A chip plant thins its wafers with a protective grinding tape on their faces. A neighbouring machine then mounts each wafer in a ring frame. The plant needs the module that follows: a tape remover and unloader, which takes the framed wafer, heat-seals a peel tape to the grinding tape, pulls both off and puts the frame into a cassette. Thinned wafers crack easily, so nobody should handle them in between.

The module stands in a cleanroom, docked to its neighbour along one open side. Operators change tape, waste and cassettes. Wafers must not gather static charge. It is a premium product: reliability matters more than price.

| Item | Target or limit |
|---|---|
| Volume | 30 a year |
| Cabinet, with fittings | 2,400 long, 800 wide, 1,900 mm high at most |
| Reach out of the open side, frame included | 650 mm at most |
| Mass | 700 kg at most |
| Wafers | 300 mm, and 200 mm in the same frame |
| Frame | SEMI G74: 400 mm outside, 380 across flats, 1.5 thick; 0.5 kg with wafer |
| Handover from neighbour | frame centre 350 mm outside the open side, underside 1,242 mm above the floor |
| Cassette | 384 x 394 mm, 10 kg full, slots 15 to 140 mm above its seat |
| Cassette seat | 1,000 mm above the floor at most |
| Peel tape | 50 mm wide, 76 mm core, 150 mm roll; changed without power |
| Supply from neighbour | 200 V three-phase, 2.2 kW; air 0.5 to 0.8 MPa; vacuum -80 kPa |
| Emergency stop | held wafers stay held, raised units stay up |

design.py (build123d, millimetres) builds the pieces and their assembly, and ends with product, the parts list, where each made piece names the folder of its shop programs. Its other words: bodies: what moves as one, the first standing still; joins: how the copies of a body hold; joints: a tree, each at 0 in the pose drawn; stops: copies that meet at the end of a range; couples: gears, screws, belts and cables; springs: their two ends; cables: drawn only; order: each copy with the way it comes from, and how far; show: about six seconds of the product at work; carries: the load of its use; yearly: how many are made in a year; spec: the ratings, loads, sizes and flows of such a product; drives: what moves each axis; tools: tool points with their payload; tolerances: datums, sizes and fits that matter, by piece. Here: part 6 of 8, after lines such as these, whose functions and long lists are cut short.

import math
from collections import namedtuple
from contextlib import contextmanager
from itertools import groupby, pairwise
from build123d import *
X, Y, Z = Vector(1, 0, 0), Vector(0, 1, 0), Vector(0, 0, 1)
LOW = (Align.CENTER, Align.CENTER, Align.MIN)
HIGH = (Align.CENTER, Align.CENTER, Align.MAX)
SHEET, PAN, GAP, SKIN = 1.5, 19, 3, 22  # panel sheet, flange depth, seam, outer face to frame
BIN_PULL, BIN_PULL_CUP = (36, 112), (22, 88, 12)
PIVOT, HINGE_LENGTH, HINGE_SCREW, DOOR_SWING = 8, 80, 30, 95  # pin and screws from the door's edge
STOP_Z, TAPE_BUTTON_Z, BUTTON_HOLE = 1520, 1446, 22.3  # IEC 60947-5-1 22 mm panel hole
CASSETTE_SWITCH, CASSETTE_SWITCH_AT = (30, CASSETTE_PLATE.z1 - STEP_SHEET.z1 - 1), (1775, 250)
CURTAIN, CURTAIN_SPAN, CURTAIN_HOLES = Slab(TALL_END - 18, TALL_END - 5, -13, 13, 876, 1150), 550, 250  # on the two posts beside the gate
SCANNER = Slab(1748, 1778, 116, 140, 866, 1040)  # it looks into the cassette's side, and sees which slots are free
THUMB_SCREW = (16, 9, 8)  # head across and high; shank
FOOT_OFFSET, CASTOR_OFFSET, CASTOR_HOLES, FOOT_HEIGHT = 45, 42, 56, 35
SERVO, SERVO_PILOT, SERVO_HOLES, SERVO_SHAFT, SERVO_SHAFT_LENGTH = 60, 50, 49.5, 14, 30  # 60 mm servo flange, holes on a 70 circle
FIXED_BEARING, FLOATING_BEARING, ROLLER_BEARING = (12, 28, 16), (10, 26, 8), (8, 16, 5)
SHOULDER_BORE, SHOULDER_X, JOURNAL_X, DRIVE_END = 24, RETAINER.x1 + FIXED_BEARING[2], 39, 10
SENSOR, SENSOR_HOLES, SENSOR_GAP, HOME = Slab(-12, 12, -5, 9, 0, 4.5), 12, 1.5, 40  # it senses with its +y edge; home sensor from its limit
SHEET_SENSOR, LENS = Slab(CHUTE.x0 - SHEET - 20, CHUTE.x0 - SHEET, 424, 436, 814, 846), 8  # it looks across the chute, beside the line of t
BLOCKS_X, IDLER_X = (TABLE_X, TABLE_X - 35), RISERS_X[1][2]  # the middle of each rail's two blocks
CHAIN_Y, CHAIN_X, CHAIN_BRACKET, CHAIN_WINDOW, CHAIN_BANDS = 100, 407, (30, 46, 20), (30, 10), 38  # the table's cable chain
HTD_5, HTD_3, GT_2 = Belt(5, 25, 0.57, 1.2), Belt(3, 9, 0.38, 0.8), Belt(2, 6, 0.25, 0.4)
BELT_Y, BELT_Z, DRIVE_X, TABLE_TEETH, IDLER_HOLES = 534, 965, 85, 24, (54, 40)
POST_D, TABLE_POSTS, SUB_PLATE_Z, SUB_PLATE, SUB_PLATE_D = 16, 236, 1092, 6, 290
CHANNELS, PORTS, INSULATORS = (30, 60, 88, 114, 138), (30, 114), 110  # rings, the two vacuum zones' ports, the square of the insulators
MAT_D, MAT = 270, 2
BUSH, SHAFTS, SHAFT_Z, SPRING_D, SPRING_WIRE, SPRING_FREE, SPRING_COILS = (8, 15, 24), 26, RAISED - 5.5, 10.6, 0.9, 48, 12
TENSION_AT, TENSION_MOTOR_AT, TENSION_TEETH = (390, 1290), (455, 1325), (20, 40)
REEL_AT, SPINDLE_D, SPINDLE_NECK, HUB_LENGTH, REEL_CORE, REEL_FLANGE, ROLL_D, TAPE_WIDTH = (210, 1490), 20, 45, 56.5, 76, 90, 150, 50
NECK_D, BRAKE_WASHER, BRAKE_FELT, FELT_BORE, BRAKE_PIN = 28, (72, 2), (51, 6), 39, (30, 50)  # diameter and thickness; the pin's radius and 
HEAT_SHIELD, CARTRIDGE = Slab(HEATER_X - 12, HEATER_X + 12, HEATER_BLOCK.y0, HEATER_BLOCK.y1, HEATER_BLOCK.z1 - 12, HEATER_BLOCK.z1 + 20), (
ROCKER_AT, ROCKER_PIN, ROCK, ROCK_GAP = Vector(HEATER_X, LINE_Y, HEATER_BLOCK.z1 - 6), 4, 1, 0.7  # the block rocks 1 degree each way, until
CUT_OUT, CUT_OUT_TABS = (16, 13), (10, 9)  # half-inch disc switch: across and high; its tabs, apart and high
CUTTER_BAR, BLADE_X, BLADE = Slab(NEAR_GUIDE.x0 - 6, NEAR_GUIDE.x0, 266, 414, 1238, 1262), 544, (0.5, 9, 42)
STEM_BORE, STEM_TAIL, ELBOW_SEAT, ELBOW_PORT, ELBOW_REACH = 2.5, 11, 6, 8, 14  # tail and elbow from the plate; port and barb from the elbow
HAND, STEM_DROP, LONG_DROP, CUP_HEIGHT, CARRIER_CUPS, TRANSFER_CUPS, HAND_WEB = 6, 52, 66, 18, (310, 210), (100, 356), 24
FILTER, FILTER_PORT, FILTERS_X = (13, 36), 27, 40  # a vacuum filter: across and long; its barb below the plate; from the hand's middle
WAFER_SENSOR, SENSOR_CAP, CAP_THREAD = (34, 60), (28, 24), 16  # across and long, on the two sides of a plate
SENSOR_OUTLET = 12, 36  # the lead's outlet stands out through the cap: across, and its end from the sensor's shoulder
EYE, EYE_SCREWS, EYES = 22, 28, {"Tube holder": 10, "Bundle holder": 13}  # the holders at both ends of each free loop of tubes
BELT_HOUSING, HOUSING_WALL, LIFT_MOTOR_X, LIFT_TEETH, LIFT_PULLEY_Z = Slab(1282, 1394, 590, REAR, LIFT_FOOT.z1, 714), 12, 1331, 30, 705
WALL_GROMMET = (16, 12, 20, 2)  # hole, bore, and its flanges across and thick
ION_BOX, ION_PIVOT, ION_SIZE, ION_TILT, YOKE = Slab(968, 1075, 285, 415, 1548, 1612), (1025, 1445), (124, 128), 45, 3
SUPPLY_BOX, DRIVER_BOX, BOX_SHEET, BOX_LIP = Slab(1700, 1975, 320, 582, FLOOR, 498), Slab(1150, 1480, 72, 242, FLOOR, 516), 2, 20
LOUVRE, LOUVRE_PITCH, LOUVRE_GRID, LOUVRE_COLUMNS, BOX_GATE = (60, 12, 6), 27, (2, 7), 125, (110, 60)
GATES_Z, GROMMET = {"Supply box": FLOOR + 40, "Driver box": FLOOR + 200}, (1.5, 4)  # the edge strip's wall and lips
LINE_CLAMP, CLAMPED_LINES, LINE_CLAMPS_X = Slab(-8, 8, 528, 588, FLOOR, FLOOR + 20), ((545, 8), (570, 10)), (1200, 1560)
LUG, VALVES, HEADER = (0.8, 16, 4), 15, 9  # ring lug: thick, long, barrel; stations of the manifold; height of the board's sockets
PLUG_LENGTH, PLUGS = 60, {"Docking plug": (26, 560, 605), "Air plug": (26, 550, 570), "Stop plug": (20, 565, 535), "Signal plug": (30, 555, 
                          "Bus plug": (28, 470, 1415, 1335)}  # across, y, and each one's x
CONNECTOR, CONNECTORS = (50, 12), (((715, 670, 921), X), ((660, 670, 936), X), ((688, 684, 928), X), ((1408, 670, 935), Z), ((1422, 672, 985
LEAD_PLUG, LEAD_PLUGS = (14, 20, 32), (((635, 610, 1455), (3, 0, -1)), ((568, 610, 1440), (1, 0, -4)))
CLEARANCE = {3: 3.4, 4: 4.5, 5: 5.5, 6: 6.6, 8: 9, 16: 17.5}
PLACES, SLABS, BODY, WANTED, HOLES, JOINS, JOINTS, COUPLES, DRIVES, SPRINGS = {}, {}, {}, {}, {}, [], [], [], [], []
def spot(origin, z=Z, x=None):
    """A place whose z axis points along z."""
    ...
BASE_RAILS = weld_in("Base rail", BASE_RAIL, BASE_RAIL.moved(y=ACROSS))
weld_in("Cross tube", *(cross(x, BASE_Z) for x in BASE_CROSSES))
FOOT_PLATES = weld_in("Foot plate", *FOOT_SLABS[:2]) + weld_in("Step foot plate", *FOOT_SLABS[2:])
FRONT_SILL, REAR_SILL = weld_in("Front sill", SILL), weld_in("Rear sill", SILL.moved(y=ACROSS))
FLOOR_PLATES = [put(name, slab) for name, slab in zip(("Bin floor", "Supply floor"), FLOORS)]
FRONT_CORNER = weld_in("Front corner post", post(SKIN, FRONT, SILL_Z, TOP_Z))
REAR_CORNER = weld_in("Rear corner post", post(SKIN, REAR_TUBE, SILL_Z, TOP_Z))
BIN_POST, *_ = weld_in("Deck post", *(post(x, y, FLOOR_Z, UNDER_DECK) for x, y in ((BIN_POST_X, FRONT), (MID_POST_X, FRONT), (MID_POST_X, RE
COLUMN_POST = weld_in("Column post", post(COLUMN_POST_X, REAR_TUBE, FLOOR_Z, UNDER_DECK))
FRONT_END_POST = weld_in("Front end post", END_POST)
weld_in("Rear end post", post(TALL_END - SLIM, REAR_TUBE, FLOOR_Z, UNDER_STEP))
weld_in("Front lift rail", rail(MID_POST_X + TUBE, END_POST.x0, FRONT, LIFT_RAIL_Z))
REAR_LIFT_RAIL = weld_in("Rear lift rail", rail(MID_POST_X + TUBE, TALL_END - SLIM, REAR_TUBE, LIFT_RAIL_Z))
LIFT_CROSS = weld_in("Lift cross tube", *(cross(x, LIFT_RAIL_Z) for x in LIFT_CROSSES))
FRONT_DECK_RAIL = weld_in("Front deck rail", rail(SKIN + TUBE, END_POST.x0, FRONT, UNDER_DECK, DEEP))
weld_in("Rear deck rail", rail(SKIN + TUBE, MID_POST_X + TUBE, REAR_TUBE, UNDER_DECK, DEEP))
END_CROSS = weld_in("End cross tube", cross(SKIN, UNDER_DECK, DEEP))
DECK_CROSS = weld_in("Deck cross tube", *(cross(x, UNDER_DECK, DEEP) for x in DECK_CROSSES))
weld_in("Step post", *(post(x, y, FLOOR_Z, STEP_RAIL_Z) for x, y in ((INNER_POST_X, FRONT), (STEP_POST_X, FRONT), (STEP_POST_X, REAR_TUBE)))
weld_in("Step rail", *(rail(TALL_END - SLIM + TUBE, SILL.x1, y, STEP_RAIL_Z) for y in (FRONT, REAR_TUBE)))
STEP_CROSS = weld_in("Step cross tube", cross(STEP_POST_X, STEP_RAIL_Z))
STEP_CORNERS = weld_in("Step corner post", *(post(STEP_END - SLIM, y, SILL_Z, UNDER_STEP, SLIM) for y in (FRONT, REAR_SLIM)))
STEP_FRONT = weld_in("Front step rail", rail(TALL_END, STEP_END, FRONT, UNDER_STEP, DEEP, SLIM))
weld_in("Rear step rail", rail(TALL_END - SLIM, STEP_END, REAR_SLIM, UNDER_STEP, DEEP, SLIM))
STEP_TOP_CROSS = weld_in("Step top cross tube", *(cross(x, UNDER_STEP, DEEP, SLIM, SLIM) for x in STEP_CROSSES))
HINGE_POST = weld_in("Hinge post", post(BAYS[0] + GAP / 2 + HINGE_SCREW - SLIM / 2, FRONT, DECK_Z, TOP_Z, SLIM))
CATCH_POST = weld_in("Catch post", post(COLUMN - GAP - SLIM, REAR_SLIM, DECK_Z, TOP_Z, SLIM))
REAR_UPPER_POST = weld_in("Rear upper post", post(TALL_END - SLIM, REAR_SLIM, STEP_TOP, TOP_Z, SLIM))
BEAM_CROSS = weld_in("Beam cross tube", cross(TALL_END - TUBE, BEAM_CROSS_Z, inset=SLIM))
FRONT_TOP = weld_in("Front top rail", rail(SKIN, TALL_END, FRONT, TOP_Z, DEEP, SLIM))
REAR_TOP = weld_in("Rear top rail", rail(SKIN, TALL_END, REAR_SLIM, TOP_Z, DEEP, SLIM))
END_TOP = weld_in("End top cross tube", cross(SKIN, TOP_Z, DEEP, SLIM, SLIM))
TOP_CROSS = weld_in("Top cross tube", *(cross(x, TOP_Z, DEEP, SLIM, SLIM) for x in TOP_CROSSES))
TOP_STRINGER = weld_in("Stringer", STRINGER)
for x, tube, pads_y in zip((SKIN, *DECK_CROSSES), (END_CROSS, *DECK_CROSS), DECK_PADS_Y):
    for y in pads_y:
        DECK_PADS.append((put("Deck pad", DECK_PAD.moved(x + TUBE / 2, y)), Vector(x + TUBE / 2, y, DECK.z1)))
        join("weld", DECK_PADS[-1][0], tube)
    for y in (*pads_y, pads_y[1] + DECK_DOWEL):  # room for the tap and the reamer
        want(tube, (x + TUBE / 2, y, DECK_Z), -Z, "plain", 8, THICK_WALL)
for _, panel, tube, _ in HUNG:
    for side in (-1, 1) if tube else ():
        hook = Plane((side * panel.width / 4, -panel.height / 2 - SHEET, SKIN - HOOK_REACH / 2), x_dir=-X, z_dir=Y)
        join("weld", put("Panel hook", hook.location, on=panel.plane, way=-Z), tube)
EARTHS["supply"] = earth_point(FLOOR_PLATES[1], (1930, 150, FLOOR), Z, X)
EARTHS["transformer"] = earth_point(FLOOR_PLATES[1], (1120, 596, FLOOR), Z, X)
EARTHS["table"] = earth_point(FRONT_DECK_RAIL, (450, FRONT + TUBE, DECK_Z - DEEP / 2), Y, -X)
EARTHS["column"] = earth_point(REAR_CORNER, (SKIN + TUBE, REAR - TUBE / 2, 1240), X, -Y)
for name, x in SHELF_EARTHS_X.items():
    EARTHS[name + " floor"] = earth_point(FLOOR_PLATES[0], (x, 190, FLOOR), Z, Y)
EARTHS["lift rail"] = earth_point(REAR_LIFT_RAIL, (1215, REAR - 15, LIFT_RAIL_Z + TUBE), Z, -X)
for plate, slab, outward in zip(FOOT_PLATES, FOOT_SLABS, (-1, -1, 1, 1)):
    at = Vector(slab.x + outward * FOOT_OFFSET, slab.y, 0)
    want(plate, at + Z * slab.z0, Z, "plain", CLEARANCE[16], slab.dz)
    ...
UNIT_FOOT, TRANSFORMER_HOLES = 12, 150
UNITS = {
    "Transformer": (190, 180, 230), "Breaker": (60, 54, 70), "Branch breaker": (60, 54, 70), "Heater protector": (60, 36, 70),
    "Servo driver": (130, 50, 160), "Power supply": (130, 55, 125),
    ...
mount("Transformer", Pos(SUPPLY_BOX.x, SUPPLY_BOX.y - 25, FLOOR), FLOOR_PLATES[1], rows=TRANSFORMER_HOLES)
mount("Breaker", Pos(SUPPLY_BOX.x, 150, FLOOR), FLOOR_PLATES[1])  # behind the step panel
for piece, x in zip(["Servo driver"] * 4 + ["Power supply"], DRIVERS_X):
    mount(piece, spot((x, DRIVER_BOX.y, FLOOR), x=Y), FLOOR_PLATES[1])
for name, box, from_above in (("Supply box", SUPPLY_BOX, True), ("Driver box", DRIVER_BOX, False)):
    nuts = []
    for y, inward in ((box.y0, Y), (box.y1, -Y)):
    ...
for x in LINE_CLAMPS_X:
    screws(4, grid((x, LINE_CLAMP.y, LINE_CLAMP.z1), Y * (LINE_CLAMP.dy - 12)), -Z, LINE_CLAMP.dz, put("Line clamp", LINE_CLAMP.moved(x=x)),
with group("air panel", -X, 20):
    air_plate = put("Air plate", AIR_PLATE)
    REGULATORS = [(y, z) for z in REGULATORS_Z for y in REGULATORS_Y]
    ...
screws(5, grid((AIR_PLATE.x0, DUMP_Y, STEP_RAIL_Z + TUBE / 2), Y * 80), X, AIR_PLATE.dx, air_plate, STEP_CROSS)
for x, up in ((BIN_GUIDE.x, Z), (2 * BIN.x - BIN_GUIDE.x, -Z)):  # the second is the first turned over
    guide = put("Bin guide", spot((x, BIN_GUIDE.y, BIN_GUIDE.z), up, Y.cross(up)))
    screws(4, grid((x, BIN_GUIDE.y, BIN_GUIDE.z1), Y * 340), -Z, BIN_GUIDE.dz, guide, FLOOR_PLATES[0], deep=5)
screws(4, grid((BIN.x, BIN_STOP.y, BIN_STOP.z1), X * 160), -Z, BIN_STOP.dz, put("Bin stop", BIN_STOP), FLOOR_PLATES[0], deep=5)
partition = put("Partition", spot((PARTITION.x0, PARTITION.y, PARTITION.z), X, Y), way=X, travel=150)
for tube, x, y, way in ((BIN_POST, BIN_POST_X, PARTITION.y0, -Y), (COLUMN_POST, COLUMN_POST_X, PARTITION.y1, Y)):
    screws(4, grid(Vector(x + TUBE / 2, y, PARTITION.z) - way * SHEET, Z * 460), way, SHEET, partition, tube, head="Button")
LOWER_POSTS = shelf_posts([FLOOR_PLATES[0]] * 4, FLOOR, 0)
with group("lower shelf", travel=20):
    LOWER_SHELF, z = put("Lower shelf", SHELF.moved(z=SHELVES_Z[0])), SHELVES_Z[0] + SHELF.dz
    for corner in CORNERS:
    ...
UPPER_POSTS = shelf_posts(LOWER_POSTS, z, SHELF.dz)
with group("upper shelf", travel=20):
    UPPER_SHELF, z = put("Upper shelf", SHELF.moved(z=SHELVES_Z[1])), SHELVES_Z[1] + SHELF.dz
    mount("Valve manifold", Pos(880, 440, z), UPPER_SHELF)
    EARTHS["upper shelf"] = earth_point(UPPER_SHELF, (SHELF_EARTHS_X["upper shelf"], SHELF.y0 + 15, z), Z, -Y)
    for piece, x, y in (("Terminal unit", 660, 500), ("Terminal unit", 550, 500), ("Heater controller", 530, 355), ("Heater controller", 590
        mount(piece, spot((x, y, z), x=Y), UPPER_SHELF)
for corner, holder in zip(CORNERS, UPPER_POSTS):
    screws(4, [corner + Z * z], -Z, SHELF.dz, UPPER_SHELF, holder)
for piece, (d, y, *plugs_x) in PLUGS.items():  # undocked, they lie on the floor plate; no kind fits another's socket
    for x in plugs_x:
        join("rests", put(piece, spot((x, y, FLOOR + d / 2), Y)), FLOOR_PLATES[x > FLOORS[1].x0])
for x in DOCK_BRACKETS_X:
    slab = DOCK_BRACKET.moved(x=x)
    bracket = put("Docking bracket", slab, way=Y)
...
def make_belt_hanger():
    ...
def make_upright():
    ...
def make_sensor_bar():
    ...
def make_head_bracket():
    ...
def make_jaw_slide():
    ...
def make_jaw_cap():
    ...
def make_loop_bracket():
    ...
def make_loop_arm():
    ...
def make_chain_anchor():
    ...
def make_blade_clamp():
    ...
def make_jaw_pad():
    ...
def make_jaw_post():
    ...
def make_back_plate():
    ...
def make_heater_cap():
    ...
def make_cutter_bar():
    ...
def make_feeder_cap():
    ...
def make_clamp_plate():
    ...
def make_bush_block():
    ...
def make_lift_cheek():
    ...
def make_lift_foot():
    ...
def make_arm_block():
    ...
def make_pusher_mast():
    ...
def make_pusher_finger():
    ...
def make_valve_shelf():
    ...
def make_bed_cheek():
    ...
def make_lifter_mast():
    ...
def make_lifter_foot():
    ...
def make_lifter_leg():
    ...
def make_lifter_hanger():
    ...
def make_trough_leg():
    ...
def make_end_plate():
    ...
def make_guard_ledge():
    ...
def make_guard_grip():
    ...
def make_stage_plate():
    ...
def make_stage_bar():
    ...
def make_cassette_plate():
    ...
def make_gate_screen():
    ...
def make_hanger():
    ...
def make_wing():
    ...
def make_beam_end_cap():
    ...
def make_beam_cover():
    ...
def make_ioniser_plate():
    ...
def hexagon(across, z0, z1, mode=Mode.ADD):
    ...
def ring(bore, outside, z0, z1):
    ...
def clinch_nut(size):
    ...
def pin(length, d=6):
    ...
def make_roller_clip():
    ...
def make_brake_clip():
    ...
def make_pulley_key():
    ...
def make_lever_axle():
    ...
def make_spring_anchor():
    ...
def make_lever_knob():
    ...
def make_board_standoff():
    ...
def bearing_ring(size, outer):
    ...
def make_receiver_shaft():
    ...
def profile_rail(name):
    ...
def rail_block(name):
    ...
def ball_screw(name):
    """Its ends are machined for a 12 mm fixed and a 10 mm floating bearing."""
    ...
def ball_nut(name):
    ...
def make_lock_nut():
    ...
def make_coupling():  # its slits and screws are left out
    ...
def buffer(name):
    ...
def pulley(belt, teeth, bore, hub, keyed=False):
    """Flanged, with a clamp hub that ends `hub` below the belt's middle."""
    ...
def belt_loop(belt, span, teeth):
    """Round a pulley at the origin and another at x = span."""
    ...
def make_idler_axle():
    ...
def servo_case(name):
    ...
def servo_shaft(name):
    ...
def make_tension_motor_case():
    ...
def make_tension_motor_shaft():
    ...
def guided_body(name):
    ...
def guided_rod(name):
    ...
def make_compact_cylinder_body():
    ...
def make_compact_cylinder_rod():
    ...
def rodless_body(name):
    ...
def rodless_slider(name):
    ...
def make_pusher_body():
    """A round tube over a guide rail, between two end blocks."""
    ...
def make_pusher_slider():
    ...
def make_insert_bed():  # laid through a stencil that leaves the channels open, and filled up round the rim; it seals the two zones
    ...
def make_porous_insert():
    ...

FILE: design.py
def make_heating_mat():
    with BuildPart() as part:
        round_bar(MAT_D, 0, MAT)
        with GridLocations(INSULATORS, INSULATORS, 2, 2):
            Hole(POST_D / 2 + 2)
        with Locations(*((0, r) for r in PORTS)):
            Hole(9)
    return part.part


def make_vacuum_fitting():
    with BuildPart() as part:
        round_bar(5, -4, 0)
        hexagon(10, 0, 6)
        round_bar(10, 6, 17)
        Hole(1.25)
    return part.part


def make_vacuum_cup():  # its bellows gives up to 5 mm
    with BuildPart() as part:
        turned((2.2, 4.5), (5, 4.5), (5, 0), (9, 0), (9, -4), (13.8, -8), (8, -12.5), (15, -CUP_HEIGHT), (13, -CUP_HEIGHT), (6, -12.5), (11, -8), (2.2, -5))
    return part.part


def make_stem_elbow():
    with BuildPart() as part:
        hexagon(9, 0, ELBOW_PORT + 3)
        with Locations(spot(Z * ELBOW_PORT, X)):
            round_bar(4, 0, ELBOW_REACH)
            round_bar(STEM_BORE, 0, ELBOW_REACH, mode=Mode.SUBTRACT)
        round_bar(6, 0, 6.5, mode=Mode.SUBTRACT)
        round_bar(STEM_BORE + 0.5, 0, ELBOW_PORT + 1.5, mode=Mode.SUBTRACT)
    return part.part


def make_wafer_sensor():
    (d, long), (outlet, end), neck = WAFER_SENSOR, SENSOR_OUTLET, HAND + CAP_THREAD
    with BuildPart() as part:
        turned((0, end), (outlet, end), (outlet, neck), (16, neck), (16, 0), (d - 6, 0), (d - 6, -6), (d, -9), (d, 14 - long), (d - 8, 8 - long), (d - 14, 8 - long), (d - 14, -long), (0, -long))
    return part.part


def make_sensor_cap():
    (d, long), bore = SENSOR_CAP, SENSOR_OUTLET[0] + 0.5
    with BuildPart() as part:
        turned((16, 0), (d, 0), (d, long - 4), (d - 8, long), (bore, long), (bore, CAP_THREAD + 1), (16, CAP_THREAD + 1))
    return part.part


def make_vacuum_filter():
    d, long = FILTER
    with BuildPart() as part:
        turned((0, HAND + 7), (6, HAND + 7), (6, 0), (d - 3, 0), (d - 3, -5), (d, -5), (d, -20), (d - 4, -22), (d - 4, -long), (0, -long))
        hexagon(d - 1, -5, 0)
        with Locations(spot(Z * -FILTER_PORT, X)):
            round_bar(4, -ELBOW_REACH, ELBOW_REACH)
    return part.part


def make_thumb_screw():
    d, high, long = THUMB_SCREW
    with BuildPart() as part:
        turned((0, -long), (4, -long), (4, 0), (d / 2, 0), (d / 2, high - 4), (d, high - 4), (d, high - 0.5), (d - 1, high), (0, high))
    return part.part


def make_cartridge_heater():
    with BuildPart() as part:
        round_bar(CARTRIDGE[0] - 0.04, 0, CARTRIDGE[1])
    return part.part


def make_heater_cut_out():
    (d, high), (apart, tab) = CUT_OUT, CUT_OUT_TABS
    with BuildPart() as part:
        turned((0, -6), (4, -6), (4, 0), (d, 0), (d, 4.5), (d - 1, 4.5), (d - 1, high), (3, high), (3, high + 4), (0, high + 4))
        with Locations(Z * high), GridLocations(apart, 1, 2, 1):
            Box(0.8, 6.3, tab, align=LOW)
    return part.part

def photo_sensor(name, looks):
    """A case whose lens, a little sunk, looks along `looks`."""
    size = Vector(SLABS[name].size)
    with BuildPart() as part:
        Box(*size)
        with Locations(spot(looks * abs(size.dot(looks)) / 2, -looks)):
            round_bar(LENS, 0, 0.5, mode=Mode.SUBTRACT)
        screw_holes(part, name)
    return part.part


def make_blade():
    thick, wide, long = BLADE
    with BuildPart() as part:
        with BuildSketch(Plane.YZ):
            Polygon((-wide / 2, 0), (wide / 2, 12), (wide / 2, long), (-wide / 2, long), align=None)
        extrude(amount=thick)
        chamfer(part.edges().filter_by(lambda e: e.center().Z == 6 and e.center().X > thick - 0.01), 0.4)
        screw_holes(part, "Blade")
    return part.part


def knob(size, stud, d=40):
    with BuildPart() as part:
        turned((0, -stud), (size, -stud), (size, 0), (d - 2, 0), (d, 2), (d, 10), (d - 6, 14), (0, 14))
    return part.part


# ---- Electrics and air
for name, sold_as, finish, grams in (
        ("Transformer", "isolating transformer 200 V three-phase 3 kVA", "grey paint", 38000), ("Breaker", "circuit breaker 3 pole 15 A with earth leakage trip", "grey plastic", 400),
        ("Branch breaker", "circuit breaker 3 pole 10 A", "grey plastic", 350), ("Heater protector", "circuit protector 2 pole 5 A", "black plastic", 130),
        ("Servo driver", "servo driver 200 V 400 W, 2.8 A, 8.4 A peak, with two-channel safe torque off", "#dcd8c8 plastic", 1000), ("Power supply", "power supply 24 V 10 A, fused", BRIGHT, 1100),
        ("Controller", "programmable controller 24 V with four-axis positioning", "#5a5d68 plastic", 1100), ("Terminal unit", "remote I/O terminal unit 24 V, 32 points", "#e2ddc8 plastic", 380),
        ("Valve manifold", "solenoid valve manifold 24 V, ten 5/2 valves and five latching vacuum valves with switches", "#c4c6c8 plastic", 1600), ("Heater controller", "temperature controller 24 V with over-temperature cut-out", "#d8d2bc plastic", 170),
        ("Solid state relay", "solid state relay 240 V 10 A", "black plastic", 100), ("Safety relay", "two-channel safety relay 24 V with reset and feedback inputs", "yellow plastic", 200),
        ("Contactor", "contactor 3 pole 18 A, coil 24 V, with mirror contact", "grey plastic", 400), ("Stepper driver", "stepper driver 24 V 2 A", "black plastic", 110),
        ("Dump valve", "monitored 3/2 safety exhaust valve 24 V with soft start, open to exhaust without current", "#26272b plastic", 450), ("Pressure switch", "pressure switch 24 V, 0.4 MPa", "white plastic", 45),
        ("Vacuum switch", "vacuum switch 24 V 40 mA", "white plastic", 45), ("Regulator", "air regulator 0.05 to 0.8 MPa with gauge", "#26272b plastic", 260), ("Valve block", "valve block 24 V with frame sensor amplifiers, and a second supply port for one valve", "#74766c plastic", 350),
        ("Vacuum block", "vacuum ejector block 24 V with filter, release valve and vacuum switch", "white plastic", 60)):
    bought(name, sold_as, "mixed", finish, grams)


def unit_base(name, high, feet=20):
    """The lower part of a bought unit, with its two feet."""
    long, wide, _ = UNITS[name]
    Box(long, wide, high, align=LOW)
    Box(long + 2 * UNIT_FOOT, min(wide, feet), 3, align=LOW)


def cased_unit(name):
    """A case with a row of terminals on a ledge along one side."""
    long, wide, high = UNITS[name]
    with BuildPart() as part:
        unit_base(name, 0.6 * high)
        brick(-long / 2, long / 2, -wide / 2, 0.15 * wide, 0, high)
        with Locations((0, 0.3 * wide, 0.6 * high)), GridLocations(10, 1, int(long // 10) - 1, 1):
            Box(7, 0.25 * wide, 6, align=LOW)
        screw_holes(part, name)
    return part.part


def make_terminal_unit():
    """Two rows of terminals step down from its case, along one side."""
    long, wide, high = UNITS["Terminal unit"]
    with BuildPart() as part:
        unit_base("Terminal unit", 0.6 * high)
        brick(-long / 2, long / 2, -0.2 * wide, wide / 2, 0, 0.8 * high)
        brick(-long / 2, long / 2, 0.1 * wide, wide / 2, 0, high)
        with Locations((0, -0.35 * wide, 0.6 * high), (0, -0.07 * wide, 0.8 * high)), GridLocations(10, 1, int(long // 10) - 1, 1):
            Box(7, 0.16 * wide, 6, align=LOW)
        screw_holes(part, "Terminal unit")
    return part.part


def make_transformer():
    long, wide, high = UNITS["Transformer"]
    with BuildPart() as part:
        unit_base("Transformer", 6, wide)
        Box(long, 70, high, align=LOW)
        with BuildSketch(Plane.XY.offset(45)), GridLocations(long / 3, 1, 3, 1):
            RectangleRounded(long / 3 - 4, wide - 20, 15)
        extrude(amount=high - 90)
        screw_holes(part, "Transformer")
    return part.part


def valve_row(name, count):
    long, wide, high = UNITS[name]
    with BuildPart() as part:
        unit_base(name, 0.35 * high)
        with GridLocations(long / count, 1, count, 1):
            Box(long / count - 2, 0.8 * wide, high - 8, align=LOW)
            Cylinder(4, high, align=LOW)
        screw_holes(part, name)
    return part.part


def make_regulator():
    long, wide, high = UNITS["Regulator"]
    with BuildPart() as part:
        unit_base("Regulator", 40)
        round_bar(38, 40, high - 18)
        round_bar(28, high - 18, high)
        screw_holes(part, "Regulator")
    return part.part


bought("Grey duct", "slotted cable duct 30 x 50", "PVC", "#8e9094 plastic", 130)
bought("Black duct", "slotted cable duct 30 x 50, black", "PVC", "black plastic", 130)


def duct(name):
    with BuildPart() as part:
        Box(400, *DUCT, align=LOW)
        with Locations((0, 0, 2)):
            Box(400, DUCT[0] - 4, DUCT[1], align=LOW, mode=Mode.SUBTRACT)
        with Locations((0, 0, 12)), GridLocations(20, 1, 19, 1):
            Box(7, DUCT[0], DUCT[1] - 18, align=LOW, mode=Mode.SUBTRACT)
        screw_holes(part, name)
    return part.part


bought("Proximity sensor", "flat proximity sensor 24 V 15 mA, edge-sensing, 4 mm", "plastic", "#d0a020 plastic", 6)


def make_proximity_sensor():
    with BuildPart() as part:
        brick(SENSOR.x0, SENSOR.x1, SENSOR.y0, SENSOR.y1, 0, SENSOR.z1)
        screw_holes(part, "Proximity sensor")
    return part.part


bought("Earth lug", "crimp ring terminal M4, 2.5 mm2", "copper", "tin", 1)
bought("Gate grommet", "edge protection strip for 2 mm sheet, 340 long", "rubber", "black rubber", 10)
bought("Wall grommet", "rubber grommet for a 16 mm hole, 16 x 12, 1.5 mm panel", "rubber", "black rubber", 1, flexible=True)
bought("Line clamp", "twin line clamp for 8 and 10 mm", "PA6", "black plastic", 18)


def make_earth_lug():
    thick, long, barrel = LUG
    with BuildPart() as part:
        round_bar(8, 0, thick)
        brick(0, long / 2, -barrel / 2, barrel / 2, 0, thick)
        brick(long / 2, long, -barrel / 2, barrel / 2, 0, barrel)
        Hole(CLEARANCE[4] / 2)
    return part.part


def make_gate_grommet():
    (wide, high), (wall, lip) = BOX_GATE, GROMMET
    with BuildPart() as part:
        with Locations((0, 0, BOX_SHEET / 2)):
            Box(wide + 2 * lip, high + 2 * lip, BOX_SHEET + 2 * wall)
            Box(wide + 2 * lip, high + 2 * lip, BOX_SHEET, mode=Mode.SUBTRACT)
            Box(wide, high, BOX_SHEET)
            Box(wide - 2 * wall, high - 2 * wall, BOX_SHEET + 2 * wall, mode=Mode.SUBTRACT)
    return part.part


def make_wall_grommet():
    hole, bore, d, lip = WALL_GROMMET
    with BuildPart() as part:
        turned((bore, lip), (d, lip), (d, 0), (hole, 0), (hole, -SHEET), (d, -SHEET), (d, -SHEET - lip), (bore, -SHEET - lip))
    return part.part


def make_line_clamp():  # its two halves are drawn as one
    with BuildPart() as part:
        Box(*LINE_CLAMP.size)
        for y, d in CLAMPED_LINES:
            with Locations(spot((0, y - LINE_CLAMP.y, 0), X)):
                Hole(d / 2)
        screw_holes(part, "Line clamp")
    return part.part


for name, d in EYES.items():
    bought(name, f"rubber-lined stand-off clamp for a {d} mm {name.split()[0].lower()}", "PA6", "black plastic", 12)
bought("Chain bracket", "end bracket for a 30 x 10 cable chain, with strain relief", "PA6", "black plastic", 20)


def eye_holder(name):  # its two halves are drawn as one
    with BuildPart() as part:
        Box(EYE_SCREWS + 10, 16, 3, align=LOW)
        Box(19, 16, EYE + 9.5, align=LOW)
        with Locations(spot(Z * EYE, Y)):
            Hole(EYES[name] / 2 + 0.25)
        screw_holes(part, name)
    return part.part


def make_chain_bracket():
    with BuildPart() as part:
        Box(*CHAIN_BRACKET, align=LOW)
        with Locations(Z * CHAIN_BRACKET[2] / 2):
            Box(CHAIN_BRACKET[0], *CHAIN_WINDOW, mode=Mode.SUBTRACT)
        screw_holes(part, "Chain bracket")
    return part.part


bought("Cassette switch", "two-channel inductive safety switch 24 V, 30 across, flanged", "plastic", "#e0ab10 plastic", 90)
bought("Shutter switch", "two-channel inductive safety switch 24 V, flat, for all metals, 4 mm", "plastic", "#e0ab10 plastic", 25)
for name in ("Curtain receiver", "Curtain sender"):
    bought(name, f"slim safety light {name.lower()} 24 V, type 4, 274 long, 14 mm resolution", "aluminium", "#e0ab10 paint", 150)
bought("Slot scanner", "photoelectric sensor array 24 V 80 mA, 174 long, for a cassette's slots", "aluminium", "#e0ab10 paint", 190)


def make_slot_scanner():  # its window looks along y
    with BuildPart() as part:
        Box(*SCANNER.size)
        with Locations(Y * SCANNER.dy / 2):
            Box(7, 1, SCANNER.dz - 16, mode=Mode.SUBTRACT)
        screw_holes(part, "Slot scanner")
    return part.part


def make_cassette_switch():
    d, high = CASSETTE_SWITCH
    with BuildPart() as part:
        Box(d + 2 * UNIT_FOOT, d, 3, align=LOW)
        round_bar(d, 3, high)
        screw_holes(part, "Cassette switch")
    return part.part


def make_shutter_switch():
    with BuildPart() as part:
        unit_base("Shutter switch", UNITS["Shutter switch"][2])
        screw_holes(part, "Shutter switch")
    return part.part


def light_curtain(name):
    """Its window looks along y."""
    with BuildPart() as part:
        Box(*CURTAIN.size)
        with Locations(Y * CURTAIN.dy / 2):
            Box(7, 1, CURTAIN.dz - 16, mode=Mode.SUBTRACT)
        screw_holes(part, name)
    return part.part


bought("Stop plug", "circular cable plug 20, keyed, with cord grip, 4 poles, 24 V", "zinc", "nickel", 40)
bought("Signal plug", "circular cable plug 30, keyed, with cord grip, 37 poles, 24 V", "zinc", "nickel", 80)
bought("Bus plug", "circular cable plug 28, keyed, screened, with cord grip, 8 poles, 24 V", "zinc", "nickel", 65)
bought("Loom connector", "latching in-line connector, plug and socket, keyed", "PA6", "white plastic", 8)
bought("Air plug", "twin quick coupling 26 for two 8 mm tubes, air and vacuum", "brass", "nickel", 70)
bought("Docking plug", "circular cable plug 26, keyed, with cord grip, 4 poles, 250 V 15 A", "zinc", "nickel", 60)
bought("Lead plug", "latching cable plug, 6 poles, keyed", "PA6", "white plastic", 8)
bought("Emergency stop", "compact mushroom stop button for a 22 mm hole, latching, 2 NC, 24 V", "plastic", "#b3222c plastic", 60)
bought("Tape button", "push button 22 mm, 1 NO, 24 V", "plastic", "white plastic", 35)
bought("Reset button", "push button 22 mm, 1 NO, 24 V, blue", "plastic", "#2f5fb0 plastic", 35)
bought("Button nut", "panel nut M22 x 1", "plastic", "black plastic", 4)
bought("Stop guard", "emergency stop guard ring 90, yellow", "plastic", "#e0ab10 plastic", 40)
thread("Button nut", False, 22, Z * 0, Z * 5, 1)
for name in ("Emergency stop", "Tape button", "Reset button"):
    thread(name, True, 22, Z * 0, Z * -14, 1)


def round_plug(name):
    d, long = PLUGS[name][0], PLUG_LENGTH
    with BuildPart() as part:
        turned((0, 0), (d - 8, 0), (d - 8, 8), (d, 8), (d, 16), (d - 5, 16), (d - 5, long - 18), (d, long - 18), (d, long), (d - 4, long), (d - 4, long - 12), (0, long - 12))
        brick(d / 2 - 4, d / 2 - 1, -1, 1, long - 12, long)
    return part.part


def make_loom_connector():  # its two halves are drawn as one
    long, side = CONNECTOR
    with BuildPart() as part:
        Box(side - 2, side - 2, long)
        Box(side, side, long / 2)
    return part.part


def make_lead_plug():
    thick, wide, long = LEAD_PLUG
    with BuildPart() as part:
        Box(thick, wide, long / 2, align=LOW)
        Box(thick - 3, wide - 3, long, align=LOW)
        brick(thick / 2, thick / 2 + 3, -3, 3, 6, long - 6)
    return part.part


def make_emergency_stop():  # the buttons are drawn in one piece each
    with BuildPart() as part:
        turned((0, -40), (21, -40), (21, -14), (22, -14), (22, 0), (22, 2), (30, 2), (30, 12), (24, 12), (24, 18), (40, 18), (40, 27), (34, 31), (0, 33))
    return part.part


def make_stop_guard():
    with BuildPart() as part:
        turned((BUTTON_HOLE, 0), (76, 0), (92, 26), (87, 26), (73, 2), (BUTTON_HOLE, 2))
    return part.part


def push_button():
    with BuildPart() as part:
        turned((0, -36), (21, -36), (21, -14), (22, -14), (22, 0), (30, 0), (30, 8), (24, 9), (24, 13), (0, 14))
    return part.part


bought("Ioniser supply", "ioniser power unit 24 V 15 W", "plastic", "#a9a7a0 plastic", 700)
bought("Ionising blower", "ionising blower 24 V, 120 mm fan", "plastic", "#a4a5a5 plastic", 1000)


def make_ioniser_supply():
    with BuildPart() as part:
        Box(*ION_BOX.size)
        fillet(part.edges().filter_by(Axis.Z), 5)
        with Locations((-ION_BOX.dx / 2, 0, -3)):
            Box(6, ION_BOX.dy - 20, ION_BOX.dz - 26, mode=Mode.SUBTRACT)
        screw_holes(part, "Ioniser supply")
    return part.part


def make_ionising_blower():
    side, wide = ION_SIZE
    with BuildPart() as part:
        Box(side, side, wide)
        chamfer(part.edges().filter_by(Axis.Z), 10)
        with BuildSketch(Plane.XZ.offset(30 - side / 2)):  # the seam of its front cover
            Rectangle(side, wide)
            Rectangle(side - 3, wide - 3, mode=Mode.SUBTRACT)
        extrude(amount=1.5, mode=Mode.SUBTRACT)
        with Locations(spot((0, side / 2, 0), Y)), GridLocations(11, 19, 9, 6):
            Box(8, 16, 16, mode=Mode.SUBTRACT)
        with Locations(spot((0, -side / 2, 0), Y)), GridLocations(7, 1, 13, 1):
            Box(3, wide - 24, 6, mode=Mode.SUBTRACT)
        screw_holes(part, "Ionising blower")
    return part.part


# ---- Cabinet fittings
bought("Levelling foot", "levelling foot M16 x 90, base 80, 800 kg", "zinc steel", "zinc steel", 220)
bought("Castor", "swivel castor 65, plate 72, nylon wheel, 250 kg", "zinc steel", "zinc steel", 750)
thread("Levelling foot", True, 16, Z * 0, Z * 90)


def make_levelling_foot():
    with BuildPart() as part:
        turned((0, -FOOT_HEIGHT), (80, -FOOT_HEIGHT), (80, 5 - FOOT_HEIGHT), (30, -14), (16, -14), (16, 90), (0, 90))
        hexagon(24, -9, 0)
    return part.part


def make_castor():  # lifted clear of the floor by the feet; drawn in one piece
    with BuildPart() as part:
        Box(72, 72, 3, align=HIGH)
        round_bar(56, -15, -3)
        with Locations((0, 12, -15)), GridLocations(36, 1, 2, 1):
            Box(4, 40, 48, align=HIGH)
        with Locations(spot((0, 18, -52), X)):
            Cylinder(32.5, 28)
            Cylinder(5, 44)
        screw_holes(part, "Castor")
    return part.part


bought("Pull", "snap-in flush pull 52 x 112", "ABS", "chrome", 30)
bought("Bin pull", "snap-in flush pull 36 x 112", "ABS", "#b4b8be plastic", 18)


def flush_pull(size, cup):
    """A rim outside, a cup through the sheet, and a barb on each long side."""
    with BuildPart() as part:
        with BuildSketch():
            RectangleRounded(*size, 5)
        extrude(amount=-3)
        chamfer(part.edges().group_by(Axis.Z)[0], 2)
        with BuildSketch():
            RectangleRounded(*cup[:2], 3)
        extrude(amount=cup[2])
        with BuildSketch(Plane.XZ):
            Polygon((cup[0] / 2, SHEET), (cup[0] / 2 + 0.7, SHEET), (cup[0] / 2, SHEET + 6), align=None)
            mirror(about=Plane.YZ)
        extrude(amount=15, both=True)
        with BuildSketch(Plane.XY.offset(-3)):
            RectangleRounded(cup[0] - 3, cup[1] - 3, 8)
        extrude(amount=cup[2] + 1.5, mode=Mode.SUBTRACT)
    return part.part

for name, grams in (("Hinge frame leaf", 75), ("Hinge door leaf", 45)):
    bought(name, "concealed cabinet hinge 80, stainless, with a stop at 95 degrees", "stainless steel", "#3c3e42 paint", grams)
LEAF, KNUCKLE, FOOT_Z = 2, 9, SKIN - PIVOT


def make_hinge_frame_leaf():
    """The pin runs along y; a neck leads back from it to a tapped foot on the post."""
    with BuildPart() as part:
        with BuildSketch(Plane.XZ):
            Polygon((-0.7, 0.7), (0.7, -0.7), (FOOT_Z - 2.6, FOOT_Z - 4), (30, FOOT_Z - 4), (30, FOOT_Z), (FOOT_Z - 1.4, FOOT_Z), align=None)
        extrude(amount=HINGE_LENGTH / 2, both=True)
        with Locations(spot((0, 0, 0), Y)):
            Cylinder(KNUCKLE / 2, HINGE_LENGTH)
            Cylinder(KNUCKLE / 2 + 0.3, HINGE_LENGTH / 2 + 0.2, mode=Mode.SUBTRACT)
            Cylinder(2, HINGE_LENGTH)
        screw_holes(part, "Hinge frame leaf")
    return part.part


def make_hinge_door_leaf():
    lug = PIVOT - SHEET
    with BuildPart() as part:
        brick(-3, 30, -HINGE_LENGTH / 2, HINGE_LENGTH / 2, -lug, LEAF - lug - 0.2)
        brick(-2, 2, -HINGE_LENGTH / 4, HINGE_LENGTH / 4, -lug, 0)
        with Locations(spot((0, 0, 0), Y)):
            Cylinder(KNUCKLE / 2, HINGE_LENGTH / 2)
            Cylinder(2.04, HINGE_LENGTH, mode=Mode.SUBTRACT)
    return part.part


bought("Door catch", "magnetic door catch 40 N with two-channel reed safety switch, 24 V", "ABS", "black plastic", 30)


def make_door_catch():
    with BuildPart() as part:
        Box(46, 14, 3, align=LOW)
        Box(26, 14, SKIN - SHEET, align=LOW)
        screw_holes(part, "Door catch")
    return part.part


# ============================================================ assembly


def copies(name, shape):
    return [place * shape for place in PLACES[name]]


if __name__ == "__main__":
    assembly = Compound(children=[
        *copies("Base rail", make_base_rail()),  # Base rail
        *copies("Cross tube", make_cross_tube()),  # Cross tube
        *copies("Foot plate", make_foot_plate()),  # Foot plate
        *copies("Step foot plate", make_step_foot_plate()),  # Step foot plate
        *copies("Front sill", make_front_sill()),  # Front sill
        *copies("Rear sill", make_rear_sill()),  # Rear sill
        *copies("Bin floor", make_bin_floor()),  # Bin floor
        *copies("Supply floor", make_supply_floor()),  # Supply floor
        *copies("Front corner post", make_front_corner_post()),  # Front corner post
        *copies("Rear corner post", make_rear_corner_post()),  # Rear corner post
        *copies("Deck post", make_deck_post()),  # Deck post
        *copies("Column post", make_column_post()),  # Column post
        *copies("Front end post", make_front_end_post()),  # Front end post
        *copies("Rear end post", make_rear_end_post()),  # Rear end post
        *copies("Front lift rail", make_front_lift_rail()),  # Front lift rail
        *copies("Rear lift rail", make_rear_lift_rail()),  # Rear lift rail
        *copies("Lift cross tube", make_lift_cross_tube()),  # Lift cross tube
        *copies("Front deck rail", make_front_deck_rail()),  # Front deck rail
        *copies("Rear deck rail", make_rear_deck_rail()),  # Rear deck rail
        *copies("End cross tube", make_end_cross_tube()),  # End cross tube
        *copies("Deck cross tube", make_deck_cross_tube()),  # Deck cross tube
        *copies("Step post", make_step_post()),  # Step post
        *copies("Step rail", make_step_rail()),  # Step rail
        *copies("Step cross tube", make_step_cross_tube()),  # Step cross tube
        *copies("Step corner post", make_step_corner_post()),  # Step corner post
        *copies("Front step rail", make_front_step_rail()),  # Front step rail
        *copies("Rear step rail", make_rear_step_rail()),  # Rear step rail
        *copies("Step top cross tube", make_step_top_cross_tube()),  # Step top cross tube
        *copies("Hinge post", make_hinge_post()),  # Hinge post
        *copies("Catch post", make_catch_post()),  # Catch post
        *copies("Rear upper post", make_rear_upper_post()),  # Rear upper post
        *copies("Beam cross tube", make_beam_cross_tube()),  # Beam cross tube
        *copies("Front top rail", make_front_top_rail()),  # Front top rail
        *copies("Rear top rail", make_rear_top_rail()),  # Rear top rail
        *copies("End top cross tube", make_end_top_cross_tube()),  # End top cross tube
        *copies("Top cross tube", make_top_cross_tube()),  # Top cross tube
        *copies("Stringer", make_stringer()),  # Stringer
        *copies("Deck pad", make_deck_pad()),  # Deck pad
        *copies("Panel hook", make_panel_hook()),  # Panel hook
        *copies("Earth lug", make_earth_lug()),  # Earth lug
        *copies("Levelling foot", make_levelling_foot()),  # Levelling foot
        *copies("Castor", make_castor()),  # Castor
        *copies("Transformer", make_transformer()),  # Transformer
        *copies("Breaker", cased_unit("Breaker")),  # Breaker
        *copies("Servo driver", cased_unit("Servo driver")),  # Servo driver
        *copies("Power supply", cased_unit("Power supply")),  # Power supply
        *copies("Supply box wall", make_supply_box_wall()),  # Supply box wall
        *copies("Clinch nut M4", clinch_nut(4)),  # Clinch nut M4
        *copies("Gate grommet", make_gate_grommet()),  # Gate grommet
        *copies("Supply box lid", make_supply_box_lid()),  # Supply box lid
        *copies("Driver box wall", make_driver_box_wall()),  # Driver box wall
        *copies("Driver box lid", make_driver_box_lid()),  # Driver box lid
        *copies("Line clamp", make_line_clamp()),  # Line clamp
        *copies("Partition", make_partition()),  # Partition
        *copies("Shelf post", make_shelf_post()),  # Shelf post
        *copies("Lower shelf", make_lower_shelf()),  # Lower shelf
        *copies("Terminal unit", make_terminal_unit()),  # Terminal unit
        *copies("Safety relay", cased_unit("Safety relay")),  # Safety relay
        *copies("Contactor", cased_unit("Contactor")),  # Contactor
        *copies("Stepper driver", cased_unit("Stepper driver")),  # Stepper driver
        *copies("Branch breaker", cased_unit("Branch breaker")),  # Branch breaker
        *copies("Controller", cased_unit("Controller")),  # Controller
        *copies("Board standoff", make_board_standoff()),  # Board standoff
        *copies("Interface board", make_interface_board()),  # Interface board
        *copies("Upper shelf", make_upper_shelf()),  # Upper shelf
        *copies("Valve manifold", valve_row("Valve manifold", VALVES)),  # Valve manifold
        *copies("Heater controller", cased_unit("Heater controller")),  # Heater controller
        *copies("Solid state relay", cased_unit("Solid state relay")),  # Solid state relay
        *copies("Heater protector", cased_unit("Heater protector")),  # Heater protector
        *copies("Air plate", make_air_plate()),  # Air plate
        *copies("Regulator", make_regulator()),  # Regulator
        *copies("Dump valve", cased_unit("Dump valve")),  # Dump valve
        *copies("Pressure switch", cased_unit("Pressure switch")),  # Pressure switch
        *copies("Docking plug", round_plug("Docking plug")),  # Docking plug
        *copies("Air plug", round_plug("Air plug")),  # Air plug
        *copies("Stop plug", round_plug("Stop plug")),  # Stop plug
        *copies("Signal plug", round_plug("Signal plug")),  # Signal plug
        *copies("Bus plug", round_plug("Bus plug")),  # Bus plug
        *copies("Docking bracket", make_docking_bracket()),  # Docking bracket
        *copies("Grey duct", duct("Grey duct")),  # Grey duct
        *copies("Black duct", duct("Black duct")),  # Black duct
        *copies("Deck plate", make_deck_plate()),  # Deck plate
        *copies("Chute wall", make_chute_wall()),  # Chute wall
        *copies("Chute end", make_chute_end()),  # Chute end
        *copies("Chute ramp", make_chute_ramp()),  # Chute ramp
        *copies("Chute lug", make_chute_lug()),  # Chute lug
        *copies("Sheet sensor", photo_sensor("Sheet sensor", X)),  # Sheet sensor
        *copies("Chain bracket", make_chain_bracket()),  # Chain bracket
        *copies("Gear plate", make_gear_plate()),  # Gear plate
        *copies("Geared servo case", servo_case("Geared servo")),  # Geared servo case
        *copies("Geared servo shaft", servo_shaft("Geared servo")),  # Geared servo shaft
        *copies("Table pulley", pulley(HTD_5, TABLE_TEETH, SERVO_SHAFT, 22, keyed=True)),  # Table pulley
        *copies("Pulley key", make_pulley_key()),  # Pulley key
        *copies("Riser", make_riser()),  # Riser
        *copies("Rail seat", make_rail_seat()),  # Rail seat
        *copies("Rear rail seat", make_rear_rail_seat()),  # Rear rail seat
        *copies("End plate", make_end_plate()),  # End plate
        *copies("Table rail", profile_rail("Table")),  # Table rail
        *copies("Table block", rail_block("Table")),  # Table block
        *copies("End stop", make_end_stop()),  # End stop
        *copies("Buffer", buffer("Buffer")),  # Buffer
        *copies("Short buffer", buffer("Short buffer")),  # Short buffer
        *copies("Idler riser", make_idler_riser()),  # Idler riser
        *copies("Proximity sensor", make_proximity_sensor()),  # Proximity sensor
        *copies("Idler plate", make_idler_plate()),  # Idler plate
        *copies("Idler axle", make_idler_axle()),  # Idler axle
        *copies("Idler wheel", pulley(HTD_5, TABLE_TEETH, 12, HTD_5.width / 2 + 1.5)),  # Idler wheel
        *copies("Table belt", belt_loop(HTD_5, IDLER_X - DRIVE_X, (TABLE_TEETH, TABLE_TEETH))),  # Table belt
        *copies("Table carriage", make_table_carriage()),  # Table carriage
        *copies("Belt hanger", make_belt_hanger()),  # Belt hanger
        *copies("Table post", make_table_post()),  # Table post
        *copies("Belt clamp", make_belt_clamp()),  # Belt clamp
        *copies("Dowel", pin(16)),  # Dowel
        *copies("Chuck", make_chuck()),  # Chuck
        *copies("Insert bed", make_insert_bed()),  # Insert bed
        *copies("Porous insert", make_porous_insert()),  # Porous insert
        *copies("Heating mat", make_heating_mat()),  # Heating mat
        *copies("Vacuum fitting", make_vacuum_fitting()),  # Vacuum fitting
        *copies("Insulating spacer", make_insulating_spacer()),  # Insulating spacer
        *copies("Sub plate", make_sub_plate()),  # Sub plate
        *copies("Frame rest", make_frame_rest()),  # Frame rest
        *copies("Rest stem", make_rest_stem()),  # Rest stem
        *copies("Head base", make_head_base()),  # Head base
        *copies("Head rail", profile_rail("Head")),  # Head rail
        *copies("Head block", rail_block("Head")),  # Head block
        *copies("Carriage", make_carriage()),  # Carriage
        *copies("Head ball screw", ball_screw("Head")),  # Head ball screw
        *copies("Head ball nut", ball_nut("Head")),  # Head ball nut
        *copies("Bearing block", make_bearing_block()),  # Bearing block
        *copies("Paired bearing outer ring", bearing_ring(FIXED_BEARING, outer=True)),  # Paired bearing outer ring
        *copies("Paired bearing inner ring", bearing_ring(FIXED_BEARING, outer=False)),  # Paired bearing inner ring
        *copies("Bearing retainer", make_bearing_retainer()),  # Bearing retainer
        *copies("Lock nut", make_lock_nut()),  # Lock nut
        *copies("End block", make_end_block()),  # End block
        *copies("Floating bearing outer ring", bearing_ring(FLOATING_BEARING, outer=True)),  # Floating bearing outer ring
        *copies("Floating bearing inner ring", bearing_ring(FLOATING_BEARING, outer=False)),  # Floating bearing inner ring
        *copies("Coupling", make_coupling()),  # Coupling
        *copies("Motor plate", make_motor_plate()),  # Motor plate
        *copies("Servo case", servo_case("Servo")),  # Servo case
        *copies("Servo shaft", servo_shaft("Servo")),  # Servo shaft
        *copies("Upright", make_upright()),  # Upright
        *copies("Head bracket", make_head_bracket()),  # Head bracket
        *copies("Tube holder", eye_holder("Tube holder")),  # Tube holder
        *copies("Lower jaw", make_lower_jaw()),  # Lower jaw
        *copies("Jaw post", make_jaw_post()),  # Jaw post
        *copies("Jaw rail", profile_rail("Jaw")),  # Jaw rail
        *copies("Jaw block", rail_block("Jaw")),  # Jaw block
        *copies("Jaw slide", make_jaw_slide()),  # Jaw slide
        *copies("Compact cylinder body", make_compact_cylinder_body()),  # Compact cylinder body
        *copies("Compact cylinder rod", make_compact_cylinder_rod()),  # Compact cylinder rod
        *copies("Jaw cap", make_jaw_cap()),  # Jaw cap
        *copies("Upper jaw", make_upper_jaw()),  # Upper jaw
        *copies("Jaw pad", make_jaw_pad()),  # Jaw pad
        *copies("Jaw sensor", photo_sensor("Jaw sensor", -Z)),  # Jaw sensor
        *copies("Head cover", make_head_cover()),  # Head cover
        *copies("Back plate", make_back_plate()),  # Back plate
        *copies("Guided cylinder 20x50 body", guided_body("Guided cylinder 20x50")),  # Guided cylinder 20x50 body
        *copies("Guided cylinder 20x50 rod", guided_rod("Guided cylinder 20x50")),  # Guided cylinder 20x50 rod
        *copies("Far tape guide", make_far_tape_guide()),  # Far tape guide
        *copies("Guided cylinder 12x10 body", guided_body("Guided cylinder 12x10")),  # Guided cylinder 12x10 body
        *copies("Guided cylinder 12x10 rod", guided_rod("Guided cylinder 12x10")),  # Guided cylinder 12x10 rod
        *copies("Heat shield", make_heat_shield()),  # Heat shield
        *copies("Heater block", make_heater_block()),  # Heater block

        *copies("Cartridge heater", make_cartridge_heater()),  # Cartridge heater
        *copies("Rocker pin", pin(HEAT_SHIELD.dx, ROCKER_PIN)),  # Rocker pin
        *copies("Heater cut-out", make_heater_cut_out()),  # Heater cut-out
        *copies("Near tape guide", make_near_tape_guide()),  # Near tape guide
        *copies("Cutter bar", make_cutter_bar()),  # Cutter bar
        *copies("Rodless cylinder 10x70 body", rodless_body("Rodless cylinder 10x70")),  # Rodless cylinder 10x70 body
        *copies("Rodless cylinder 10x70 slider", rodless_slider("Rodless cylinder 10x70")),  # Rodless cylinder 10x70 slider
        *copies("Blade holder", make_blade_holder()),  # Blade holder
        *copies("Blade", make_blade()),  # Blade
        *copies("Blade clamp", make_blade_clamp()),  # Blade clamp
        *copies("Presser", make_presser()),  # Presser
        *copies("Heater cap", make_heater_cap()),  # Heater cap
        *copies("Feeder cap", make_feeder_cap()),  # Feeder cap
        *copies("Feeder plate", make_feeder_plate()),  # Feeder plate
        *copies("Clamp plate", make_clamp_plate()),  # Clamp plate
        *copies("Bush block", make_bush_block()),  # Bush block
        *copies("Ball bush", ring(BUSH[0], BUSH[1] - 0.02, 0, BUSH[2])),  # Ball bush
        *copies("Stop pin", pin(30)),  # Stop pin
        *copies("Receiving plate", make_receiving_plate()),  # Receiving plate
        *copies("Receiver spring", make_receiver_spring()),  # Receiver spring
        *copies("Receiver shaft", make_receiver_shaft()),  # Receiver shaft
        *copies("Roller shaft", make_roller_shaft()),  # Roller shaft
        *copies("Roller", make_roller()),  # Roller
        *copies("Roller bearing outer ring", bearing_ring(ROLLER_BEARING, outer=True)),  # Roller bearing outer ring
        *copies("Roller bearing inner ring", bearing_ring(ROLLER_BEARING, outer=False)),  # Roller bearing inner ring
        *copies("Roller clip", make_roller_clip()),  # Roller clip
        *copies("Tension roller", make_tension_roller()),  # Tension roller
        *copies("Roller sleeve", make_roller_sleeve()),  # Roller sleeve
        *copies("Roller cheek", make_roller_cheek()),  # Roller cheek
        *copies("Cheek post", make_cheek_post()),  # Cheek post
        *copies("Roller pulley", pulley(GT_2, TENSION_TEETH[1], JOURNAL, 10)),  # Roller pulley
        *copies("Tension motor case", make_tension_motor_case()),  # Tension motor case
        *copies("Tension motor shaft", make_tension_motor_shaft()),  # Tension motor shaft
        *copies("Motor pulley", pulley(GT_2, TENSION_TEETH[0], 5, 10)),  # Motor pulley
        *copies("Tension belt", belt_loop(GT_2, TENSION_SPAN.length, TENSION_TEETH[::-1])),  # Tension belt
        *copies("Tape sensor", photo_sensor("Tape sensor", -X)),  # Tape sensor
        *copies("Pinch lever", make_pinch_lever()),  # Pinch lever
        *copies("Lever hub", make_lever_hub()),  # Lever hub
        *copies("Lever axle", make_lever_axle()),  # Lever axle
        *copies("Lever knob", make_lever_knob()),  # Lever knob
        *copies("Lever post", make_lever_post()),  # Lever post
        *copies("Spring anchor", make_spring_anchor()),  # Spring anchor
        *copies("Nip spring", make_nip_spring()),  # Nip spring
        *copies("Reel spindle", make_reel_spindle()),  # Reel spindle
        *copies("Brake pin", pin(BRAKE_PIN[1])),  # Brake pin
        *copies("Brake spring", make_brake_spring()),  # Brake spring
        *copies("Brake washer", make_brake_washer()),  # Brake washer
        *copies("Brake felt", make_brake_felt()),  # Brake felt
        *copies("Brake clip", make_brake_clip()),  # Brake clip
        *copies("Reel hub", make_reel_hub()),  # Reel hub
        *copies("Peel tape roll", ring(REEL_CORE, ROLL_D, 0, TAPE_WIDTH)),  # Peel tape roll
        *copies("Reel knob", knob(8, 14, REEL_FLANGE)),  # Reel knob
        *copies("Lift base", make_lift_base()),  # Lift base
        *copies("Lift rail", profile_rail("Lift")),  # Lift rail
        *copies("Lift block", rail_block("Lift")),  # Lift block
        *copies("Lift ball screw", ball_screw("Lift")),  # Lift ball screw
        *copies("Lift ball nut", ball_nut("Lift")),  # Lift ball nut
        *copies("Sensor bar", make_sensor_bar()),  # Sensor bar
        *copies("Lift pulley", pulley(HTD_3, LIFT_TEETH, DRIVE_END, 14)),  # Lift pulley
        *copies("Lift cheek", make_lift_cheek()),  # Lift cheek
        *copies("Lift foot", make_lift_foot()),  # Lift foot
        *copies("Belt housing", make_belt_housing()),  # Belt housing
        *copies("Lift motor plate", make_lift_motor_plate()),  # Lift motor plate
        *copies("Brake servo case", servo_case("Brake servo")),  # Brake servo case
        *copies("Brake servo shaft", servo_shaft("Brake servo")),  # Brake servo shaft
        *copies("Lift motor pulley", pulley(HTD_3, LIFT_TEETH, SERVO_SHAFT, 14)),  # Lift motor pulley
        *copies("Lift belt", belt_loop(HTD_3, SCREW_AT.X - LIFT_MOTOR_X, (LIFT_TEETH, LIFT_TEETH))),  # Lift belt
        *copies("Arm block", make_arm_block()),  # Arm block
        *copies("Lift arm", make_lift_arm()),  # Lift arm
        *copies("Chain anchor", make_chain_anchor()),  # Chain anchor
        *copies("Bed plate", make_bed_plate()),  # Bed plate
        *copies("Rodless cylinder 20x500 body", make_pusher_body()),  # Rodless cylinder 20x500 body
        *copies("Rodless cylinder 20x500 slider", make_pusher_slider()),  # Rodless cylinder 20x500 slider
        *copies("Pusher mast", make_pusher_mast()),  # Pusher mast
        *copies("Pusher foot", make_pusher_foot()),  # Pusher foot
        *copies("Pusher arm", make_pusher_arm()),  # Pusher arm
        *copies("Bed cheek", make_bed_cheek()),  # Bed cheek
        *copies("Pusher finger", make_pusher_finger()),  # Pusher finger
        *copies("Rail post", make_rail_post()),  # Rail post
        *copies("Unload rail", make_unload_rail()),  # Unload rail
        *copies("Valve shelf", make_valve_shelf()),  # Valve shelf
        *copies("Valve block", valve_row("Valve block", 4)),  # Valve block
        *copies("Lifter mast", make_lifter_mast()),  # Lifter mast
        *copies("Lifter foot", make_lifter_foot()),  # Lifter foot
        *copies("Lifter leg", make_lifter_leg()),  # Lifter leg
        *copies("Lifter hanger", make_lifter_hanger()),  # Lifter hanger
        *copies("Lifter plate", make_lifter_plate()),  # Lifter plate
        *copies("Lifter post", make_lifter_post()),  # Lifter post
        *copies("Lifter top plate", make_lifter_top_plate()),  # Lifter top plate
        *copies("Vacuum block", valve_row("Vacuum block", 4)),  # Vacuum block
        *copies("Trough leg", make_trough_leg()),  # Trough leg
        *copies("Head trough", make_head_trough()),  # Head trough
        *copies("Rodless cylinder 25x550 body", rodless_body("Rodless cylinder 25x550")),  # Rodless cylinder 25x550 body
        *copies("Rodless cylinder 25x550 slider", rodless_slider("Rodless cylinder 25x550")),  # Rodless cylinder 25x550 slider
        *copies("Hanger", make_hanger()),  # Hanger
        *copies("Guided cylinder 32x125 body", guided_body("Guided cylinder 32x125")),  # Guided cylinder 32x125 body
        *copies("Guided cylinder 32x125 rod", guided_rod("Guided cylinder 32x125")),  # Guided cylinder 32x125 rod
        *copies("Transfer hand", make_transfer_hand()),  # Transfer hand
        *copies("Transfer arm", make_transfer_arm()),  # Transfer arm
        *copies("Bundle holder", eye_holder("Bundle holder")),  # Bundle holder
        *copies("Loop bracket", make_loop_bracket()),  # Loop bracket
        *copies("Cup stem", make_cup_stem()),  # Cup stem
        *copies("Stem elbow", make_stem_elbow()),  # Stem elbow
        *copies("Vacuum cup", make_vacuum_cup()),  # Vacuum cup
        *copies("Wafer sensor", make_wafer_sensor()),  # Wafer sensor
        *copies("Long stem", make_long_stem()),  # Long stem
        *copies("Sensor cap", make_sensor_cap()),  # Sensor cap
        *copies("Vacuum filter", make_vacuum_filter()),  # Vacuum filter
        *copies("Carrier base", make_carrier_base()),  # Carrier base
        *copies("Carrier rail", profile_rail("Carrier")),  # Carrier rail
        *copies("Carrier block", rail_block("Carrier")),  # Carrier block
        *copies("Carrier ball screw", ball_screw("Carrier")),  # Carrier ball screw
        *copies("Carrier ball nut", ball_nut("Carrier")),  # Carrier ball nut
        *copies("Wing", make_wing()),  # Wing
        *copies("Beam end cap", make_beam_end_cap()),  # Beam end cap
        *copies("Beam cover", make_beam_cover()),  # Beam cover
        *copies("Saddle", make_saddle()),  # Saddle
        *copies("Vacuum switch", cased_unit("Vacuum switch")),  # Vacuum switch
        *copies("Guided cylinder 20x100 body", guided_body("Guided cylinder 20x100")),  # Guided cylinder 20x100 body
        *copies("Guided cylinder 20x100 rod", guided_rod("Guided cylinder 20x100")),  # Guided cylinder 20x100 rod
        *copies("Carrier hand", make_carrier_hand()),  # Carrier hand
        *copies("Beam trough", make_beam_trough()),  # Beam trough
        *copies("Beam angle", make_beam_angle()),  # Beam angle
        *copies("Loop arm", make_loop_arm()),  # Loop arm
        *copies("Ioniser supply", make_ioniser_supply()),  # Ioniser supply
        *copies("Ioniser plate", make_ioniser_plate()),  # Ioniser plate
        *copies("Ioniser yoke", make_ioniser_yoke()),  # Ioniser yoke
        *copies("Ionising blower", make_ionising_blower()),  # Ionising blower
        *copies("Ioniser knob", knob(6, 11)),  # Ioniser knob
        *copies("Bin guide", make_bin_guide()),  # Bin guide
        *copies("Bin stop", make_bin_stop()),  # Bin stop
        *copies("Bin bottom", make_bin_bottom()),  # Bin bottom
        *copies("Bin front", make_bin_front()),  # Bin front
        *copies("Bin back", make_bin_back()),  # Bin back
        *copies("Bin band", make_bin_band()),  # Bin band
        *copies("Bin patch", make_bin_patch()),  # Bin patch
        *copies("Bin pull", flush_pull(BIN_PULL, BIN_PULL_CUP)),  # Bin pull
        *copies("Step sheet", make_step_sheet()),  # Step sheet
        *copies("Plate spacer", make_plate_spacer()),  # Plate spacer
        *copies("Stage plate", make_stage_plate()),  # Stage plate
        *copies("Stage bar", make_stage_bar()),  # Stage bar
        *copies("Cassette plate", make_cassette_plate()),  # Cassette plate
        *copies("Lower guard", make_lower_guard()),  # Lower guard
        *copies("Guard ledge", make_guard_ledge()),  # Guard ledge
        *copies("Upper guard", make_upper_guard()),  # Upper guard
        *copies("Guard grip", make_guard_grip()),  # Guard grip
        *copies("Thumb screw", make_thumb_screw()),  # Thumb screw
        *copies("Gate screen", make_gate_screen()),  # Gate screen
        *copies("Slot scanner", make_slot_scanner()),  # Slot scanner
        *copies("Cassette guide", make_cassette_guide()),  # Cassette guide
